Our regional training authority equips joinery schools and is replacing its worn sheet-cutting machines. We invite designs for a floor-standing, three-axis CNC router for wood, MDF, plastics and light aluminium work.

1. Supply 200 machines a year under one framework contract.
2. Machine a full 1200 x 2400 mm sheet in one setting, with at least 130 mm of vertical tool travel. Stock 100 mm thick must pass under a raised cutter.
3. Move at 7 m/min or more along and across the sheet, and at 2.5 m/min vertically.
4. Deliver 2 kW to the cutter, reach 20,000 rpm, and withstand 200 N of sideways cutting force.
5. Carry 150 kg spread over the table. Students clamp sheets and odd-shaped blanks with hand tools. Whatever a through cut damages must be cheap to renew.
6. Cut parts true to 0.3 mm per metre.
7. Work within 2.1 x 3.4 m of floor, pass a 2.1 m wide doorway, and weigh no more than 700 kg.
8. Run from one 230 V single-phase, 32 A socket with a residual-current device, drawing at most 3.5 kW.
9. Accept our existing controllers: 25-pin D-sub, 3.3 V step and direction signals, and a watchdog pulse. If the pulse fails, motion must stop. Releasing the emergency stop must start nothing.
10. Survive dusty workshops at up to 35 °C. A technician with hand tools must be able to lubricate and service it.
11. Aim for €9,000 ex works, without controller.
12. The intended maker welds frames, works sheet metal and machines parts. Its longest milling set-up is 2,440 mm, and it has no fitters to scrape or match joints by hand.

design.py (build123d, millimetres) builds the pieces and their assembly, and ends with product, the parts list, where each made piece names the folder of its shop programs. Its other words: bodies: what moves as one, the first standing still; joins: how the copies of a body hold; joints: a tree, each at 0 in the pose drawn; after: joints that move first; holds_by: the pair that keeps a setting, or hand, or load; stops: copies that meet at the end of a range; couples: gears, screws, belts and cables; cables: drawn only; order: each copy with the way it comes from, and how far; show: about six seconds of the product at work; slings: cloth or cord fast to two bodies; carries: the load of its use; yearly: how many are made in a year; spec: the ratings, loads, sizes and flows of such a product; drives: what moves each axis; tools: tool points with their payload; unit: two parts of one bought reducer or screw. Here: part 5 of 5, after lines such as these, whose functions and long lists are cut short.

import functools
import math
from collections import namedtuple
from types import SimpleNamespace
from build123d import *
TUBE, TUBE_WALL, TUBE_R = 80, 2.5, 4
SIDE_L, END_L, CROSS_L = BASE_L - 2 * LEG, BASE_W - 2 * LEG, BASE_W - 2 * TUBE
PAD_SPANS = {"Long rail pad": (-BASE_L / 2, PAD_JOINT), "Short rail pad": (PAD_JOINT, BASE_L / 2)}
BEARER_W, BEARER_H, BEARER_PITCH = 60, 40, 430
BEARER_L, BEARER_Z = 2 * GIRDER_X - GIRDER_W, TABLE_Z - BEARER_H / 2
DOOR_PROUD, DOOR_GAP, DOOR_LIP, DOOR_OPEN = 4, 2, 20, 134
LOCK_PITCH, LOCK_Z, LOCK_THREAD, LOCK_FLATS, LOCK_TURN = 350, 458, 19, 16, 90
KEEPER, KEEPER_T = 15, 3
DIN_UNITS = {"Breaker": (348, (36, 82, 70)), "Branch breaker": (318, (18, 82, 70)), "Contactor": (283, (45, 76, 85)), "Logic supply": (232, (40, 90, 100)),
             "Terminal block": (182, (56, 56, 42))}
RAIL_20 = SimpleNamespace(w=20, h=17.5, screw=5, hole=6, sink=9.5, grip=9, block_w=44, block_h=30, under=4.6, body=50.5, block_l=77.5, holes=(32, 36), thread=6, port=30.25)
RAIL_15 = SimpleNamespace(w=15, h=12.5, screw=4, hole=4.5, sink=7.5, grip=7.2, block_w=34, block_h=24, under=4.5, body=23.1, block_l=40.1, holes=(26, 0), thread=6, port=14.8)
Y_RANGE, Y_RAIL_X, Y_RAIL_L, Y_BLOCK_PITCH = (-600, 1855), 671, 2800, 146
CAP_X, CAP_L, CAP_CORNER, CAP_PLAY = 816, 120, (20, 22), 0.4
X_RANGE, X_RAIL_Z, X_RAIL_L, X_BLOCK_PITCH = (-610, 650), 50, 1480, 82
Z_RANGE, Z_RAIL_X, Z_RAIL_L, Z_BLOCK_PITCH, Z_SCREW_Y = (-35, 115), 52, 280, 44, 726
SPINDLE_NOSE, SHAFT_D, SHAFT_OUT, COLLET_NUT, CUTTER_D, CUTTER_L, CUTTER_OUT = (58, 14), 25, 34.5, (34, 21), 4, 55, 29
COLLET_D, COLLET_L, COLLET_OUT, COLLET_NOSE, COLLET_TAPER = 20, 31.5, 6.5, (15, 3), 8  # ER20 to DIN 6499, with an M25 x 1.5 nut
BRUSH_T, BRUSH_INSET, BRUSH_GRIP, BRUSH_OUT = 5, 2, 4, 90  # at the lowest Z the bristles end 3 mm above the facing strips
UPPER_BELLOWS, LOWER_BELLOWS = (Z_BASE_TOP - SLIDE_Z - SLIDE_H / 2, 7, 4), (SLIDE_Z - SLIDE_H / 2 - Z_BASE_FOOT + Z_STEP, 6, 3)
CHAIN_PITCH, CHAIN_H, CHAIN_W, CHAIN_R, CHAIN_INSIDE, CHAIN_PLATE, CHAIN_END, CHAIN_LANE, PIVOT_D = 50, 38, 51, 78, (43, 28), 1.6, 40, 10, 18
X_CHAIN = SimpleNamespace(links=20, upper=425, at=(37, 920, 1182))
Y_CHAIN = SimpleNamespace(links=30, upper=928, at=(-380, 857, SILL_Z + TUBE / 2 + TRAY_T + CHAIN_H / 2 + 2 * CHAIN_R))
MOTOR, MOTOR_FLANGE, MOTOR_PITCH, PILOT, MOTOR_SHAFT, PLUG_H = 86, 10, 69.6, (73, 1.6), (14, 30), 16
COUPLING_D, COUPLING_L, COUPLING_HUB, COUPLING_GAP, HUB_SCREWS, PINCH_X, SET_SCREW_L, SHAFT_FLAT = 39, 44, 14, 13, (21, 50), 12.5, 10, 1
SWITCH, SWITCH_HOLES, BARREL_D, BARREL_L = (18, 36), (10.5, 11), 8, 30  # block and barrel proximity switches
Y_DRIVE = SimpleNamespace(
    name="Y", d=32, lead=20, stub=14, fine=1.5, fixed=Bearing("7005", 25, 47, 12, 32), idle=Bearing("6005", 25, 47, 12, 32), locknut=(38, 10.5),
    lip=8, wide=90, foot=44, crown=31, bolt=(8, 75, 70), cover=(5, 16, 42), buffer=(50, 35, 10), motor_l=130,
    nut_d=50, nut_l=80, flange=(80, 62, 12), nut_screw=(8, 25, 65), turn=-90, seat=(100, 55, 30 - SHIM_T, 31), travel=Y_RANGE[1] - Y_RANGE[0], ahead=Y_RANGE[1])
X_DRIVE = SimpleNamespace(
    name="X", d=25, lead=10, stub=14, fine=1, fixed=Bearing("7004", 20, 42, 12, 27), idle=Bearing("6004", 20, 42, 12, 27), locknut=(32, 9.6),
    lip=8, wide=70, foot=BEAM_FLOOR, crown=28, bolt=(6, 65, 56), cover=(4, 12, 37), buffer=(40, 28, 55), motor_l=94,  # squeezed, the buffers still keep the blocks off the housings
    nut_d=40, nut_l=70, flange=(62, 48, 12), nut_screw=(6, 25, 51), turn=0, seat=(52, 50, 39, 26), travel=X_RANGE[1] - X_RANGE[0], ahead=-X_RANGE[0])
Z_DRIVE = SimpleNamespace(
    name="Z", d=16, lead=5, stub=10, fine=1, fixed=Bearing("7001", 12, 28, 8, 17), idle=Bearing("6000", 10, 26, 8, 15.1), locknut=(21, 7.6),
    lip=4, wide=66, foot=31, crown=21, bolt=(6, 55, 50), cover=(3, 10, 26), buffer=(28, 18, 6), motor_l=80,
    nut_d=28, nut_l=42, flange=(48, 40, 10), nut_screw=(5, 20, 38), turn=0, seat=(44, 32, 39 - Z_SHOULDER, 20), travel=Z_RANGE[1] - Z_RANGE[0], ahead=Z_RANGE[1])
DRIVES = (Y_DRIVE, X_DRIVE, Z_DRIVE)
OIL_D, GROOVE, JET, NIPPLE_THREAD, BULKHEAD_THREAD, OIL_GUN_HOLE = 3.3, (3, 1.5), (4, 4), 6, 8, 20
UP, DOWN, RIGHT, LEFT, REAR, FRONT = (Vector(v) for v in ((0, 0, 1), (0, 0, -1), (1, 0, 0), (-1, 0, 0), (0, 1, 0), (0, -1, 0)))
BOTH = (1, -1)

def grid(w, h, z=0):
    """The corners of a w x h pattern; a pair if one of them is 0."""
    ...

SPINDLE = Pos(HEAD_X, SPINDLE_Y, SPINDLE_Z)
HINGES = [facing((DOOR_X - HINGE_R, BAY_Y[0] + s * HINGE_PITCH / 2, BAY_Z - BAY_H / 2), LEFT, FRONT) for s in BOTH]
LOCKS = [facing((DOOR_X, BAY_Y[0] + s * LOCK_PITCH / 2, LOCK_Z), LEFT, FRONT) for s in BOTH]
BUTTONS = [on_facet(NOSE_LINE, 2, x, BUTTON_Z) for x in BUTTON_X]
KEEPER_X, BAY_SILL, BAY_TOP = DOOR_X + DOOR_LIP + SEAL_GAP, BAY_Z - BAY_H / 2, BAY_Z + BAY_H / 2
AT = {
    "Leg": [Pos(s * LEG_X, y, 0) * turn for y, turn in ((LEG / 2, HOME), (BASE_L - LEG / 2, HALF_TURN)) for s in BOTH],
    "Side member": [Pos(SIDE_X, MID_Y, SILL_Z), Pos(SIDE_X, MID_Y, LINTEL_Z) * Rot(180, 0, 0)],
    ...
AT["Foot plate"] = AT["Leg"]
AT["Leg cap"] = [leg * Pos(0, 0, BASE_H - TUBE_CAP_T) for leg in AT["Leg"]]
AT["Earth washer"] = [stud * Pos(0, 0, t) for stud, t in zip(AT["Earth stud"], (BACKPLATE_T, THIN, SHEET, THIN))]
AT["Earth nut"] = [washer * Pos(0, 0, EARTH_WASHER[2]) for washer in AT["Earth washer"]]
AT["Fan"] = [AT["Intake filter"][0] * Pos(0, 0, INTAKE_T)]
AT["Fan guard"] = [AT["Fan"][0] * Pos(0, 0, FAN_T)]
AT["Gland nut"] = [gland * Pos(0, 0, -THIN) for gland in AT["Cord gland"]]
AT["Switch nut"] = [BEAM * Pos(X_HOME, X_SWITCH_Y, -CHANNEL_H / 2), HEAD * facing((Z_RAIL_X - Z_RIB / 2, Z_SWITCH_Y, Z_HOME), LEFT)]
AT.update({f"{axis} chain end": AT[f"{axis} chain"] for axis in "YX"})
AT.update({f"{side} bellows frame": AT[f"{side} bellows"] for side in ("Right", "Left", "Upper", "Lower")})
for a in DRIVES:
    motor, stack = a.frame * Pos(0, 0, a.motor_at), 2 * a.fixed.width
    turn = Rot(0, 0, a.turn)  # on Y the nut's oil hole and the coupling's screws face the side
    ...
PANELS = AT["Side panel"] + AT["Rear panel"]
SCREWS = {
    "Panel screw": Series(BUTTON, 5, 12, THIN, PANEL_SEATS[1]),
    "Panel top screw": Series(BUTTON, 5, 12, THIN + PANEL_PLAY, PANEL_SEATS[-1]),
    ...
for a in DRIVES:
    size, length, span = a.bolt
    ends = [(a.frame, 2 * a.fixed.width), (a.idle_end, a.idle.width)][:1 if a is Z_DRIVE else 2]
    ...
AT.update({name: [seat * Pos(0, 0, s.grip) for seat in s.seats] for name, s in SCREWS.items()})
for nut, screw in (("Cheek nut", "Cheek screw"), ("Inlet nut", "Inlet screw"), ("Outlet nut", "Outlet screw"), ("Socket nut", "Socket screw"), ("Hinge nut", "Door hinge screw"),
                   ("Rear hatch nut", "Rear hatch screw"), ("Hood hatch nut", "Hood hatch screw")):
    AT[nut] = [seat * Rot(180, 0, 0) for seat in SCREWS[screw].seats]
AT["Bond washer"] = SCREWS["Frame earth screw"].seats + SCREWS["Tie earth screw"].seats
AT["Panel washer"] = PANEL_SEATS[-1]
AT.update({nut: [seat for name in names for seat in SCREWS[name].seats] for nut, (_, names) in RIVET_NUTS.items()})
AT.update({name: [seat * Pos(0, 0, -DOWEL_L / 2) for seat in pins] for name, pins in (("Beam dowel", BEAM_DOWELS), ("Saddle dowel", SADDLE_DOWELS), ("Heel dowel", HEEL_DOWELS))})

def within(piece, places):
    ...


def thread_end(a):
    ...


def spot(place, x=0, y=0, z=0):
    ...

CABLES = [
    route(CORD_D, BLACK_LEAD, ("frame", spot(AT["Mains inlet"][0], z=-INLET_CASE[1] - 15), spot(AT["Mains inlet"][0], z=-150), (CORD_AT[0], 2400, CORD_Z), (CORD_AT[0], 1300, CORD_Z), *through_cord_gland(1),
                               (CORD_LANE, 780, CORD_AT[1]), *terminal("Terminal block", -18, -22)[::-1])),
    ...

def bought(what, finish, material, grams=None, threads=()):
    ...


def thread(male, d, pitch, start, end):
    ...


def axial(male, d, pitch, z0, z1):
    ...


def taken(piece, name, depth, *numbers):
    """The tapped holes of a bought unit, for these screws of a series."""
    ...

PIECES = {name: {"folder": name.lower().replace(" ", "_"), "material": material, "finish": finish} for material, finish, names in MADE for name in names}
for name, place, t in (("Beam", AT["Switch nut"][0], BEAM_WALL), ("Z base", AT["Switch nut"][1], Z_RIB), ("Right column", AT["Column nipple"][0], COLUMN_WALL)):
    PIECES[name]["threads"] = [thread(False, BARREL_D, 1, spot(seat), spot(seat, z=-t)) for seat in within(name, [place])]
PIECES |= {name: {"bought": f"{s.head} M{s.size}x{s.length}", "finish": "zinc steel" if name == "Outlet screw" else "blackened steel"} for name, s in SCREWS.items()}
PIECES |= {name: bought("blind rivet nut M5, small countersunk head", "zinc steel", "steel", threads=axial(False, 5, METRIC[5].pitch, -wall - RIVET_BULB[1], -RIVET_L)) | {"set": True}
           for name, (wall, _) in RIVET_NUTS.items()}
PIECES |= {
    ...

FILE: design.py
    "Y switch": bought("inductive proximity switch SN04, 24 V NPN", "#4c6a3c plastic", "ABS", 40),
    **{name: bought("inductive proximity switch M8 x 30, 2 mm on all metals, 24 V NPN", "nickel", "brass", 12, axial(True, BARREL_D, 1, 0, BARREL_L)) for name in ("X switch", "Z switch")},
    "Spindle": bought("water-cooled spindle motor 80 x 213, 220 V 2.2 kW, 24000 rpm, ER20", "stainless steel", "stainless steel", 4300),
    "Spindle shaft": bought("water-cooled spindle motor 80 x 213, 220 V 2.2 kW, 24000 rpm, ER20", "#6a6466 steel", "steel", 1100, axial(True, SHAFT_D, 1.5, -SPINDLE_NOSE[1] - SHAFT_OUT, 18 - SPINDLE_NOSE[1] - SHAFT_OUT)),
    "Collet": bought("spring collet ER20, the clamp for a 4 mm shank", "steel", "spring steel"),
    "Collet nut": bought("collet nut ER20", "blackened steel", "steel", threads=axial(False, SHAFT_D, 1.5, 0, COLLET_NUT[1] - COLLET_OUT)),
    "Cutter": bought("carbide engraving bit 4 x 55", "steel", "tungsten carbide", 9),
    "Dust spigot": bought("aluminium tube 75 x 3, 45 long", "aluminium", "aluminium"),
    "Dust brush": bought(f"strip brush {BRUSH_T} wide with {BRUSH_OUT} mm bristles, 0.6 m", "black plastic", "PA6", 150),
}
for axis, chain, grams, screw_name, depth in (("Y", Y_CHAIN, 900, "Hanger chain screw", 5), ("X", X_CHAIN, 600, "Hood chain screw", 11.5)):
    what = f"drag chain {CHAIN_INSIDE[1]} x {CHAIN_INSIDE[0]}, R{CHAIN_R}, {chain.links} links, ends with steel inserts and strain-relief combs"
    PIECES[f"{axis} chain"] = bought(what, "#2a2a2a plastic", "PA6-GF30", grams, taken(f"{axis} chain", f"{axis} chain screw", 5))
    PIECES[f"{axis} chain end"] = bought(what, "#2a2a2a plastic", "PA6-GF30", 40, taken(f"{axis} chain end", screw_name, depth))
for side, size, grams, fixed, moving in (
        ("Right", "154 x 22", 350, ("Bellows end screw", 5, 1, 2), ("Bellows head screw", 12, 3, 4)), ("Left", "154 x 22", 350, ("Bellows end screw", 5, 3, 4), ("Bellows head screw", 12, 1, 2)),
        ("Upper", "146 x 16.5", 50, ("Bellows top screw", UPPER_BELLOWS[2]), ("Bellows tab screw", 5, 2, 4)), ("Lower", "146 x 16.5", 50, ("Bellows foot screw", LOWER_BELLOWS[2]), ("Bellows tab screw", 5, 1, 3))):
    what = f"pleated way cover {size} with aluminium end frames, {side.lower()}"
    PIECES[f"{side} bellows"] = bought(what, "#17141a fabric", "fabric", grams, taken(f"{side} bellows", *fixed))
    PIECES[f"{side} bellows frame"] = bought(what, "#17141a paint", "aluminium", threads=taken(f"{side} bellows frame", *moving))
for a, r, guide, torque, motor_grams in ((Y_DRIVE, RAIL_20, "HGH20CA", 4.5, 3500), (X_DRIVE, RAIL_20, "HGH20CA", 3.2, 2400), (Z_DRIVE, RAIL_15, "EGH15SA", 3.2, 2300)):
    screw_set, motor = f"rolled ball screw {a.d} x {a.lead} with flanged nut and machined ends", f"stepper motor NEMA 34, {a.motor_l} long, {torque} N m, 6 A"
    PIECES |= {f"{a.name} {part}": entry for part, entry in {
        "rail": bought(f"profile rail {r.w}, {a.name} length", "#77736c steel", "bearing steel 100Cr6"),
        "block": bought(f"linear guide block {guide}", "steel", "bearing steel 100Cr6", threads=taken(f"{a.name} block", f"{a.name} block screw", r.thread, *range(1, len(grid(*r.holes)) + 1))),
        "buffer": bought("polyurethane buffer ring {} x {} x {}, 90 Shore A".format(*a.buffer), "black rubber", "TPU"),
        "ball screw": bought(screw_set, "steel", "hardened shaft steel", threads=axial(True, a.fixed.bore, a.fine, 2 * a.fixed.width, thread_end(a))),
        "ball nut": bought(screw_set, "steel", "bearing steel 100Cr6"),
        **{f"thrust {side} ring": bought(f"sealed angular-contact ball bearing {a.fixed.name} 2RS, greased for life", "steel", "bearing steel 100Cr6") for side in ("inner", "outer")},
        **{f"idle {side} ring": {"bought": f"BEARING {a.idle.name}"} for side in ("inner", "outer")},
        "locknut": bought(f"self-locking bearing nut GUK M{a.fixed.bore} x {a.fine}", "blackened steel", "steel", threads=axial(False, a.fixed.bore, a.fine, 0, a.locknut[1])),
        "circlip": bought(f"circlip DIN 471, {a.idle.bore} mm", "blackened steel", "spring steel"),
        "coupling": bought(f"flexible coupling {COUPLING_D} x {COUPLING_L} with clamp hubs, 8 N m, bores {MOTOR_SHAFT[0]} and {a.stub}", "aluminium", "aluminium",
                           threads=[thread(False, 5, 0.8, (0, COUPLING_D / 2, -z), (0, d / 2, -z)) for z, d in zip(HUB_SCREWS, (MOTOR_SHAFT[0], a.stub))]
                           + taken(f"{a.name} coupling", f"{a.name} pinch screw", 12)),
        "set screw": {"bought": f"ISO4026 M5x{SET_SCREW_L}"},
        "motor": bought(motor, "#1e1e20 paint", "steel", round(0.72 * motor_grams)), "rotor": bought(motor, "steel", "steel", round(0.28 * motor_grams))}.items()}
PIECES["Y block"]["threads"] += [thread(False, NIPPLE_THREAD, 1, spot(seat), spot(seat, z=-8)) for seat in within("Y block", AT["Y nipple"][:1])]


def copies(name, *numbers):
    return [f"{name}-{k}" for k in numbers or range(1, len(AT[name]) + 1)]


def every(*names):
    return [copy for name in names for copy in copies(name)]


def of_axis(a, *parts):
    return every(*[f"{a.name} {part}" for part in parts if f"{a.name} {part}" in AT])


TURNING = ("ball screw", "thrust inner ring", "idle inner ring", "locknut", "circlip", "coupling", "set screw", "pinch screw", "rotor")
STANDING = ("rail", "rail screw", "fixed housing", "idle housing", "housing screw", "thrust outer ring", "idle outer ring", "bearing cover", "cover screw", "buffer", "motor", "motor screw")
TRAVELLING = ("block", "block screw", "ball nut", "nut screw", "nut housing", "seat screw", "nipple", "jet", "oil fitting")
BODIES = {
    "frame": every("Leg"),
    "gantry": of_axis(Y_DRIVE, *TRAVELLING) + of_axis(X_DRIVE, *STANDING) + every(
        "Cross tie", "Tie end", "Nut pad", "Nut shim", "Column nipple", "Tie screw", "Tie rivet nut", "Tie earth screw", "Edge trim", "Column grommet", "Chain hanger", "Hanger screw", "Y chain end", "Hanger chain screw", "Right column", "Left column", "Right column cover", "Left column cover", "Column cover screw", "Block plate", "Column screw",
        "Y switch", "Y switch screw", "Beam", "Beam dowel", "Beam front screw", "Beam rear screw", "Top strip", "Top strip screw", "Beam end plate", "End plate screw", "Cap shell", "Cap face", "Cap back", "Cap screw",
        "X switch", "X tray", "X tray screw", "X chain", "X chain screw", "Right bellows", "Left bellows", "Bellows end screw") + copies("Switch nut", 1) + copies("Bond washer", 2),
    "carriage": of_axis(X_DRIVE, *TRAVELLING) + of_axis(Z_DRIVE, *STANDING) + every(
        "Saddle", "Saddle dowel", "Z base", "Z base screw", "Heel dowel", "Z heel screw", "Hood hatch", "Hood hatch screw", "Hood hatch nut",
        "Z foot plate", "Z foot screw", "Z motor plate", "Z deck screw", "Z switch", "Bellows head screw", "Bellows top screw", "Bellows foot screw",
        "Upper bellows", "Lower bellows", "Head shell", "Hood floor", "Right head side", "Left head side", "Head screw", "Head grommet", "X chain end", "Hood chain screw",
        "Right bellows frame", "Left bellows frame") + copies("Switch nut", 2),
    "slide": of_axis(Z_DRIVE, *TRAVELLING) + every("Slide", "Upper bellows frame", "Lower bellows frame", "Bellows tab screw", "Mount plate", "Mount screw", "Spindle clamp", "Clamp foot screw", "Clamp cap", "Clamp screw", "Spindle", "Dust hood", "Dust spigot", "Dust brush", "Dust hood screw"),
    "spindle rotor": every("Spindle shaft", "Collet", "Collet nut", "Cutter"),
    **{f"{a.name} screw": of_axis(a, *TURNING) for a in DRIVES},
    "door": every("Door", "Door leaf", "Door hinge screw", "Hinge nut", "Handle", "Handle screw", "Lock barrel", "Lock nut") + copies("Earth stud", 2) + copies("Earth washer", 2) + copies("Earth nut", 2),
    **{f"lock {k}": [f"{name}-{k}" for name in ("Lock plug", "Lock cam", "Cam screw")] for k in (1, 2)},
}


def joined(kind, these, those):
    return [[a, b, kind] for a in these for b in those]


def paired(kind, these, those):
    return [[a, b, kind] for a, b in zip(these, those)]


TUBES = {**dict.fromkeys(("Side member", "Door sill", "Door lintel"), (TUBE, SIDE_L, TUBE)), **dict.fromkeys(("Front member", "Rear sill", "Rear lintel", "Cross member"), (CROSS_L, TUBE, TUBE)),
         **dict.fromkeys(("Bearer", "Rear bearer"), (BEARER_L, BEARER_W, BEARER_H))}


def tube_round(nut):
    """The tube that a rivet nut sits in."""
    return next(copy for name, size in TUBES.items() for copy, place in zip(copies(name), AT[name])
                if all(abs(off) < across / 2 for off, across in zip(spot(nut, z=-1) - place.position, size)))


RIGHT_SIDE, LEFT_SIDE, GIRDERS = copies("Side member"), every("Door sill", "Door lintel"), every("Right girder", "Left girder")
JOINS = [
    # MIG welds of the base and the table frame
    *paired("weld", copies("Foot plate"), copies("Leg")), *paired("weld", copies("Leg cap"), copies("Leg")),
    *joined("weld", RIGHT_SIDE, copies("Leg", 1, 3) + copies("Post", 1, 2)), *joined("weld", LEFT_SIDE, copies("Leg", 2, 4) + copies("Post", 3, 4)),
    *joined("weld", copies("Front member"), copies("Leg", 1, 2)), *joined("weld", every("Rear sill", "Rear lintel"), copies("Leg", 3, 4)),
    *joined("weld", copies("Cross member"), ["Side member-1", "Door sill-1"]),
    *paired("weld", every("Door keeper", "Door jamb"), ["Door lintel-1", "Door sill-1", "Post-3", "Leg-2"]),
    *paired("weld", copies("Girder foot"), copies("Leg cap")), *paired("weld", copies("Girder foot"), 2 * GIRDERS),
    *paired("weld", copies("Riser"), copies("Leg cap")), *paired("weld", copies("Riser"), 2 * GIRDERS),
    *paired("weld", copies("Riser", 1, 4), copies("Long rail pad")), *paired("weld", copies("Riser", 3, 2), copies("Short rail pad")), *paired("weld", *map(copies, PAD_SPANS)),
    *paired("weld", every(*PAD_SPANS), 2 * GIRDERS), *paired("weld", copies("Girder cap"), GIRDERS), *joined("weld", every("Bearer", "Rear bearer"), GIRDERS),
    *joined("weld", ["Drive pad-1"], ["Bearer-7", "Rear bearer-1"]), ["Idle pad-1", "Bearer-1", "weld"], *joined("weld", ["Cross tie-1"], every("Tie end", "Nut pad")),
    # TIG corner seams of the covers, ground flush
    *joined("weld", ["Front cover-1"], every("Right cheek", "Left cheek")), *joined("weld", every("Head shell", "Hood floor"), every("Right head side", "Left head side")),
    *paired("weld", every("Cap face", "Cap back"), 2 * copies("Cap shell")),
    # The cabinet: TIG seams at its ends, and stitches to the tubes of its bay
    *joined("weld", copies("Box end"), ["Electrical box-1"]), *joined("weld", LEFT_SIDE, ["Electrical box-1"]), *paired("weld", copies("Box end"), ["Post-3", "Leg-2"]),
    *paired("stake", copies("Rivet nut"), map(tube_round, AT["Rivet nut"])), *paired("stake", copies("Leg rivet nut"), copies("Leg")), *joined("stake", copies("Tie rivet nut"), ["Cross tie-1"]),
    *joined("glue", ["Door seal-1"], every("Door keeper", "Door jamb")), *joined("glue", every("Cable clip", "Cord clip"), ["Cross member-2"]), ["Dust filter-1", "Box end-2", "magnet"],
    *paired("glue", copies("Panel washer"), [panel for panel in every("Side panel", "Rear panel") for _ in BOTH]),
    # The strips lie on double-sided tape and peel off, to be renewed or to lift a plank.
    *paired("glue", copies("Facing strip"), copies("Table plank")), *paired("glue", copies("Facing strip"), copies("Table plank")[1:]),
    *paired("press", copies("Cheek nut"), every("Right cheek", "Left cheek")), *joined("press", copies("Box standoff"), ["Electrical box-1"]), *paired("press", copies("Earth stud"), every("Backplate", "Door", "Left cheek", "Rear panel")),
    *joined("press", copies("Rear hatch nut"), ["Rear panel-1"]), *joined("press", copies("Hood hatch nut"), ["Head shell-1"]), ["Outlet boot-1", "Pump outlet-1", "press"],
    *paired("snap", copies("Box gland"), copies("Box end")), ["Head grommet-1", "Head shell-1", "snap"], ["Column grommet-1", "Left column cover-1", "snap"], ["Edge trim-1", "Cross tie-1", "snap"],
    *joined("snap", every(*DIN_UNITS), ["DIN rail-1"]), *[[f"{axis} chain-1", f"{axis} chain end-1", "snap"] for axis in "YX"],
    *[[f"{side} bellows-1", f"{side} bellows frame-1", "glue"] for side in ("Right", "Left", "Upper", "Lower")],
    # Dowels are m6 in reamed H7 holes: a light press, drawn at its nominal size
    *paired("press", copies("Beam dowel"), 2 * ["Right column-1"] + 2 * ["Left column-1"]), *joined("press", copies("Saddle dowel"), ["Saddle-1"]),
    *joined("press", copies("Heel dowel"), ["Z base-1"]),
    ["Spindle-1", "Dust hood-1", "clamp"], ["Dust spigot-1", "Dust hood-1", "glue"], ["Dust brush-1", "Dust hood-1", "glue"],
    ["Spindle-1", "Clamp cap-1", "clamp"], ["Cutter-1", "Collet-1", "clamp"], ["Boot clamp-1", "Outlet boot-1", "clamp"],
]
for a in DRIVES:
    idle_seat = of_axis(a, "idle housing") or ["Z foot plate-1"]
    JOINS += paired("glue", of_axis(a, "buffer"), of_axis(a, "fixed housing") + idle_seat) + joined("snap", of_axis(a, "circlip"), of_axis(a, "ball screw"))
    JOINS += joined("press", of_axis(a, "idle inner ring"), of_axis(a, "ball screw"))  # a k5 journal, drawn at its nominal size
    JOINS += joined("clamp", of_axis(a, "ball screw", "rotor"), of_axis(a, "coupling"))

# ---------------------------------------------------------------- order of assembly


def put(names, way, travel=60):
    return {"put": names, "from": [round(v, 4) for v in way], "travel": travel}


def first(*names):
    return {"put": list(names)}


def moved(names, *path):
    return {"put": names, "path": [list(move) for move in path]}


def fit(name, *numbers, way=1, travel=0):
    """Steps that bring copies in along their own z, one step for each direction."""
    steps = {}
    for copy in copies(name, *numbers):
        direction = Plane(AT[name][int(copy.rpartition("-")[2]) - 1]).z_dir * way
        steps.setdefault(tuple(round(v, 4) + 0 for v in direction), []).append(copy)
    return [put(names, direction, travel or (SCREWS[name].length + 15 if name in SCREWS else 60)) for direction, names in steps.items()]


def group(name, *steps):
    return {"group": name, "steps": list(steps)}


def run_on(a, way, travel):
    """Rails are screwed down first; the blocks are then run on from one end."""
    n = a.name
    return [*fit(f"{n} rail", travel=200), *fit(f"{n} rail screw"),
            *[put(copies(f"{n} block", k), way, travel) for k in (1, 2, 3, 4)]]


def screw_set(a):
    """A ball screw with its nut housing, bearings and coupling, built on the bench."""
    n, on, off, idle_seat = a.name, a.toward, -a.toward, of_axis(a, "idle housing") or ["Z foot plate-1"]
    return [
        group(f"{n} fixed end", first(f"{n} fixed housing-1"), *[put(copies(f"{n} thrust inner ring", k) + copies(f"{n} thrust outer ring", k), on) for k in (1, 2)],
              put(of_axis(a, "bearing cover"), on), *fit(f"{n} cover screw"), put(copies(f"{n} buffer", 1), off)),
        group(f"{n} floating end", first(*idle_seat), put(of_axis(a, "idle inner ring", "idle outer ring"), off), put(copies(f"{n} buffer", 2), on)),
        group(f"{n} screw set", first(*of_axis(a, "ball screw", "ball nut")), put(of_axis(a, "nut housing"), on, a.motor_at - a.nut_at), *fit(f"{n} nut screw"),
              put([f"@{n} fixed end"], on, a.motor_at), put(of_axis(a, "locknut"), on, a.motor_at), put([f"@{n} floating end"], off), put(of_axis(a, "circlip"), off),
              put(of_axis(a, "coupling"), on), *fit(f"{n} pinch screw", 2), *fit(f"{n} set screw", 2))]


def motor_on(a):
    return [put(of_axis(a, "motor", "rotor"), a.toward, 160), *fit(f"{a.name} motor screw", travel=a.motor_l + 20), *fit(f"{a.name} pinch screw", 1, travel=80), *fit(f"{a.name} set screw", 1, travel=80)]


def column_set(side, k):
    return group(f"{side} column", first(f"{side} column-1"), put(copies("Block plate", k), (2 * k - 3, 0, 0)), *fit("Column screw", *range(4 * k - 3, 4 * k + 1)), *fit("Beam dowel", 2 * k - 1, 2 * k))


def panel_set(k, name, *steps):
    return [group(f"panel {k}", first(name), *fit("Panel washer", 2 * k - 1, 2 * k, way=-1), *steps), put([f"@panel {k}"], -Plane(PANELS[k - 1]).z_dir, 120),
            *[moved(copies(screw, 2 * k - 1, 2 * k), (0, 0, rise), Plane(PANELS[k - 1]).z_dir * 130) for screw, rise in (("Panel screw", 25), ("Panel top screw", -25))]]


def cap_set(k):
    return group(f"cap {k}", first(f"Cap shell-{k}"), put(copies("Cap face", k), FRONT), put(copies("Cap back", k), REAR))


ORDER = [
    *[group(f"leg {k}", first(f"Leg-{k}"), put(copies("Foot plate", k), DOWN), put(copies("Leg cap", k), UP)) for k in (1, 2, 3, 4)],
    first("@leg 1"), put(["Side member-1"], REAR), put(copies("Post", 1, 2), UP), put(["Side member-2"], UP), put(["@leg 3"], REAR),
    put(every("Front member", "Rear sill", "Rear lintel", "Cross member"), LEFT), put(["@leg 2"], LEFT), put(["@leg 4"], LEFT),
    group("cabinet", first("Electrical box-1"), *fit("Box standoff", way=-1), put(copies("Box end", 1), REAR), put(copies("Box end", 2), FRONT)),
    put(["Door sill-1"], LEFT, 120), put(["@cabinet"], UP, 400), put(copies("Post", 3, 4), UP), put(["Door lintel-1"], UP, 120), put(copies("Door keeper"), LEFT), put(copies("Door jamb"), LEFT),
    put(copies("Riser"), UP), put(copies("Girder foot"), UP), put(GIRDERS, UP), *[put(copies(name), UP, 150) for name in PAD_SPANS], put(copies("Girder cap"), REAR),
    put(every("Bearer", "Rear bearer"), UP), put(every("Drive pad", "Idle pad"), UP),
    # The frame is stress-relieved, milled and drilled on its feet, and coated with its seats masked.
    *fit("Rivet nut", travel=15), *fit("Leg rivet nut", travel=15), put(["Door seal-1"], LEFT), *fit("Cable clip"), *fit("Cord clip"), *fit("Bond washer", 1), *fit("Frame earth screw"),

    *fit("Box gland"), *fit("Cord gland"), moved(copies("Gland nut", 1), (0, -40, 0), (-200, 0, 0)), moved(copies("Gland nut", 2), (0, 40, 0), (-200, 0, 0)), moved(["Dust filter-1"], (0, 40, 0), (-300, 0, 0)),
    group("backplate", first("Backplate-1"), *fit("Earth stud", 1, way=-1), *fit("Earth washer", 1), *fit("Earth nut", 1),
          put(every("Stepper driver", "Inverter", "Motor supply", "Mains filter", "DIN rail", "Earth bar", "Board spacer"), LEFT), *fit("Unit screw", travel=180), *fit("DIN rail screw"), *fit("Earth bar screw"),
          put(every(*DIN_UNITS), LEFT), put(["Interface board-1"], LEFT), *fit("Board screw")),
    put(["@backplate"], LEFT, 300), *fit("Backplate screw"),
    group("fan", first("Fan-1"), *fit("Fan guard"), *fit("Guard screw")), moved(["Intake filter-1"], (0, -40, 0), (-300, 0, 0)), moved(["@fan"], (0, -20, 0), (-300, 0, 0)), *fit("Fan screw"),
    group("door", first("Door-1"), *fit("Earth stud", 2, way=-1), *fit("Earth washer", 2), *fit("Earth nut", 2), put(["Handle-1"], LEFT), *fit("Handle screw"),
          *[put(copies("Lock barrel", k) + copies("Lock plug", k), LEFT) for k in (1, 2)], *fit("Lock nut", way=-1), *fit("Lock cam", way=-1), *fit("Cam screw"),
          *[put(copies("Frame leaf", k) + copies("Door leaf", k), LEFT) for k in (1, 2)], *fit("Door hinge screw"), *fit("Hinge nut")),
    # The door is lifted until its cams stand behind the keeper, and its foot is then swung in.
    moved(["@door"], (0, 0, -11), (-100, 0, 0)) | {"turn": {"at": [KEEPER_X + KEEPER_T, 0, BAY_TOP - KEEPER], "axis": list(REAR), "angle": 4}}, *fit("Sill hinge screw"),

    *run_on(Y_DRIVE, REAR, 2250), *fit("Y nipple", travel=20), *screw_set(Y_DRIVE), moved(["@Y screw set"], (0, 0, -15), (0, 2850, 0)), *fit("Y housing screw"),
    put(["Y motor plate-1"], REAR, 120), *fit("Y plate screw"), *motor_on(Y_DRIVE), *fit("Y target screw"), *fit("Y oil fitting"),
    group("tie", first("Cross tie-1"), *fit("Tie end", way=-1), put(["Nut pad-1"], UP), *fit("Tie rivet nut", travel=15), *fit("Nut shim")), moved(["@tie"], (0, 0, -4), (1500, 0, 0)), *fit("Y seat screw"),
    *fit("Edge trim"), *fit("Bond washer", 2), *fit("Tie earth screw"),
    column_set("Right", 1), column_set("Left", 2), put(["@Right column"], RIGHT, 120), put(["@Left column"], LEFT, 120), *fit("Column nipple"),
    moved(copies("Tie screw", 1, 2), (-200, 0, 0)), moved(copies("Tie screw", 3, 4), (200, 0, 0)), put(["Beam-1"], UP), *fit("Beam front screw"), *fit("Beam rear screw", travel=180),
    *fit("Y block screw"),  # last of the gantry's screws: the play in their holes takes up its width, and squares it by up to 0.2 degrees
    group("Y chain", first("Y tray-1"), put(every("Y chain", "Y chain end"), UP), *fit("Y chain screw")), moved(["@Y chain"], (0, 0, 5), (0, 2050, 0)), *fit("Y tray screw"),
    moved(["Chain hanger-1"], (0, 0, 5), (0, 150, 0), (0, 0, 400)), *fit("Hanger screw"), *fit("Hanger chain screw"),
    # Cables and hoses are laid through tie, columns and beam while the columns are open and the table is off.
    *[moved([cover], (-30 * s, 0, 0), (0, -300, 0)) for cover, s in zip(every("Right column cover", "Left column cover"), BOTH)], *fit("Column cover screw"),
    *fit("Column grommet", travel=20), put(["Y switch-1"], UP), *fit("Y switch screw"),

    group("Right cheek", first("Right cheek-1"), *fit("Cheek nut", 1)), group("Left cheek", first("Left cheek-1"), *fit("Cheek nut", 2), *fit("Earth stud", 3, way=-1)),
    group("front cover", first("Front cover-1"), put(["@Right cheek"], RIGHT), put(["@Left cheek"], LEFT), *fit("Earth washer", 3, travel=20), *fit("Earth nut", 3, travel=20), *fit("Legend ring"),
          *[put(every(*parts), Plane(place).z_dir) for parts, place in zip((("Start button", "Start cap"), ("Stop button", "Stop mushroom")), BUTTONS)], *fit("Button nut", way=-1),
          *fit("Pump outlet"), *fit("Outlet screw"), *fit("Outlet nut"), *fit("Outlet boot", way=-1), first("Boot clamp-1") | {"in_place": "tied"}, *fit("Hose union"), *fit("Union nut", way=-1)),
    put(["@front cover"], FRONT), *fit("Cover screw"), *fit("Middle cover screw"), *fit("Cheek screw"),
    *[step for k, panel in enumerate(copies("Side panel"), 1) for step in panel_set(k, panel)],
    *panel_set(len(PANELS), "Rear panel-1", *fit("Rear hatch nut"), *fit("Earth stud", 4, way=-1), *fit("Earth washer", 4), *fit("Earth nut", 4),
               *fit("Control socket"), *fit("Socket screw"), *fit("Socket nut"), *fit("Mains inlet", travel=100), *fit("Inlet screw"), *fit("Inlet nut", travel=90)),
    *fit("Rear hatch"), *fit("Rear hatch screw"), put(["Rear cover-1"], REAR, 100), *fit("Rear cover screw"),
    put(copies("Table plank")[::2], UP), put(copies("Table plank")[1::2], UP), *fit("Plank screw"), *fit("Edge plank screw"), put(copies("Facing strip"), UP, 20),

    *run_on(X_DRIVE, RIGHT, 950),
    *screw_set(X_DRIVE), put(["@X screw set"], FRONT, 120), *fit("X housing screw"), *fit("X switch"), *fit("Switch nut", 1, travel=12),
    put(["Saddle-1"], FRONT), *fit("X block screw"), *fit("X seat screw"), *fit("Saddle dowel"), *fit("X jet"),
    put(copies("Beam end plate", 1), RIGHT), put(copies("Beam end plate", 2), LEFT), *fit("End plate screw"), *motor_on(X_DRIVE),
    *[put(every(f"{side} bellows", f"{side} bellows frame"), FRONT) for side in ("Right", "Left")], *fit("Bellows end screw"),
    put(["Top strip-1"], UP), *fit("Top strip screw"), cap_set(1), cap_set(2), put(["@cap 1"], RIGHT, 140), put(["@cap 2"], LEFT, 140), *fit("Cap screw"),
    put(["X tray-1"], REAR), *fit("X tray screw"),

    put(["Z base-1"], FRONT), *fit("Z base screw"), *fit("Bellows head screw"), *fit("X nipple"), *fit("Heel dowel"), *run_on(Z_DRIVE, UP, 280),
    *screw_set(Z_DRIVE), put(["@Z screw set"], FRONT, 120), *fit("Z housing screw"), *fit("Z heel screw"), *fit("Z foot screw"),
    put(["Z motor plate-1"], UP), *fit("Z deck screw"), *motor_on(Z_DRIVE), *fit("Z switch"), *fit("Switch nut", 2, travel=22),
    *[put(every(f"{side} bellows", f"{side} bellows frame"), FRONT) for side in ("Upper", "Lower")], *fit("Bellows top screw"), *fit("Bellows foot screw"),
    put(["Slide-1"], FRONT), *fit("Z block screw"), *fit("Z seat screw"), *fit("Bellows tab screw"), *fit("Z jet"),
    group("head housing", first("Head shell-1"), *fit("Hood hatch nut"), put(["Hood floor-1"], DOWN), put(["Right head side-1"], RIGHT), put(["Left head side-1"], LEFT), put(["Head grommet-1"], UP)),
    put(["@head housing"], UP, 420), *fit("Head screw"), put(every("X chain", "X chain end"), RIGHT, 850), *fit("X chain screw"), *fit("Hood chain screw"),
    *fit("Hood hatch"), *fit("Hood hatch screw"),  # once the lines are plugged in and tied
    group("spindle mount", first("Mount plate-1"), put(["Spindle clamp-1"], FRONT), *fit("Clamp foot screw"), *fit("Z nipple")), put(["@spindle mount"], FRONT), *fit("Mount screw"),
    # The dust hood is held under the clamp while the spindle is let down through both.
    group("dust hood", first("Dust hood-1"), put(["Dust spigot-1"], UP), put(["Dust brush-1"], DOWN)), put(["@dust hood"], FRONT, 250),
    put(every("Spindle", "Spindle shaft"), UP, 260), put(["Clamp cap-1"], FRONT), *fit("Clamp screw"), *fit("Dust hood screw"),
    put(["Collet-1"], DOWN, 40), put(["Collet nut-1"], DOWN, 40), put(["Cutter-1"], DOWN, CUTTER_L - CUTTER_OUT + 1),
]


def slide_joint(a, on, moves, axis, travel):
    return [{"name": a.name, "type": "slide", "on": on, "moves": moves, "at": list(spot(a.frame, z=a.seat_at)), "axis": list(axis), "range": list(travel)},
            {"name": f"{a.name} screw", "type": "hinge", "on": on, "moves": f"{a.name} screw", "at": list(spot(a.frame)), "axis": list(axis)}]


product = {
    "name": "CNC wood router",
    "yearly": 200,
    "pieces": PIECES,
    "bodies": BODIES,
    "joins": JOINS,
    "joints": [
        *slide_joint(Y_DRIVE, "frame", "gantry", REAR, Y_RANGE), *slide_joint(X_DRIVE, "gantry", "carriage", RIGHT, X_RANGE), *slide_joint(Z_DRIVE, "carriage", "slide", UP, Z_RANGE),
        {"name": "spindle", "type": "hinge", "on": "slide", "moves": "spindle rotor", "at": list(spot(SPINDLE)), "axis": list(DOWN)},
        {"name": "door", "type": "hinge", "on": "frame", "moves": "door", "at": list(spot(HINGES[0])), "axis": list(FRONT), "range": [0, DOOR_OPEN],
         "after": {"lock 1": LOCK_TURN, "lock 2": LOCK_TURN}, "holds_by": ["Lock cam-1", "Door keeper-1"]},
        *[{"name": f"lock {k}", "type": "hinge", "on": "door", "moves": f"lock {k}", "at": list(spot(place)), "axis": list(LEFT), "range": [0, LOCK_TURN], "holds_by": [f"Lock plug-{k}", f"Lock barrel-{k}"]}
          for k, place in enumerate(LOCKS, 1)],
    ],
    "stops": [{"joint": a.name, "at": at, "between": [f"{a.name} ball nut-1", f"{a.name} buffer-{k}"]}
              for a, ends in ((Y_DRIVE, Y_RANGE[::-1]), (X_DRIVE, X_RANGE), (Z_DRIVE, Z_RANGE[::-1])) for k, at in enumerate(ends, 1)],
    "couples": [{"follows": f"{a.name} screw", "drive": a.name, "ratio": -360 / a.lead, "between": of_axis(a, "ball screw", "ball nut"), "unit": True} for a in DRIVES],
    # Thrust is the motor's torque through the lead at 90 %: rated at rapid speed, peak at standstill.
    # None has a brake. Unpowered, the slide's 98 N ask 0.07 N m of the Z screw; the motor's detent and the drag of nut, bearings and wipers hold about 0.18.
    "drives": [
        {"joint": "Y", "by": ["Y motor-1", "Y rotor-1"], "rated": 700, "peak": 1270, "speed": 133},
        {"joint": "X", "by": ["X motor-1", "X rotor-1"], "rated": 680, "peak": 1800, "speed": 133},
        {"joint": "Z", "by": ["Z motor-1", "Z rotor-1"], "rated": 1700, "peak": 3600, "speed": 50},
        {"joint": "spindle", "by": ["Spindle-1", "Spindle shaft-1"], "rated": 0.88, "peak": 0.88, "speed": 144000}],
    "tools": [{"on": "Cutter-1", "at": list(spot(AT["Cutter"][0], z=-COLLET_OUT - CUTTER_OUT)), "payload_kg": 20}],
    "slings": [["Right bellows-1", "gantry", "carriage"], ["Left bellows-1", "gantry", "carriage"], ["Upper bellows-1", "carriage", "slide"], ["Lower bellows-1", "carriage", "slide"],
               ["X chain-1", "gantry", "carriage"], ["Y chain-1", "frame", "gantry"]],
    "cables": CABLES,
    "order": ORDER,
    "carries": [{"on": copies("Facing strip"), "newtons": 1500}],
    "show": [
        {"move": {"Z": 90, "spindle": 720}, "seconds": 0.6}, {"move": {"X": -400, "Y": -400, "spindle": 1800}, "seconds": 1}, {"move": {"Z": -25, "spindle": 2520}, "seconds": 0.6},
        {"move": {"X": 400, "spindle": 3960}, "seconds": 1.2, "steady": True}, {"move": {"Y": 900, "spindle": 5760}, "seconds": 1.5, "steady": True},
        {"move": {"X": 0, "spindle": 6480}, "seconds": 0.7, "steady": True}, {"move": {"Z": 0, "Y": 0, "spindle": 7560}, "seconds": 1}],
    "spec": {"grams": 516000, "volts": 230, "watts": 3500, "size": [2 * (CAP_X + CAP_L), None, None],
             "loads": [{"on": "Collet nut-1", "newtons": 200, "way": [0, 1, 0]}]},
}
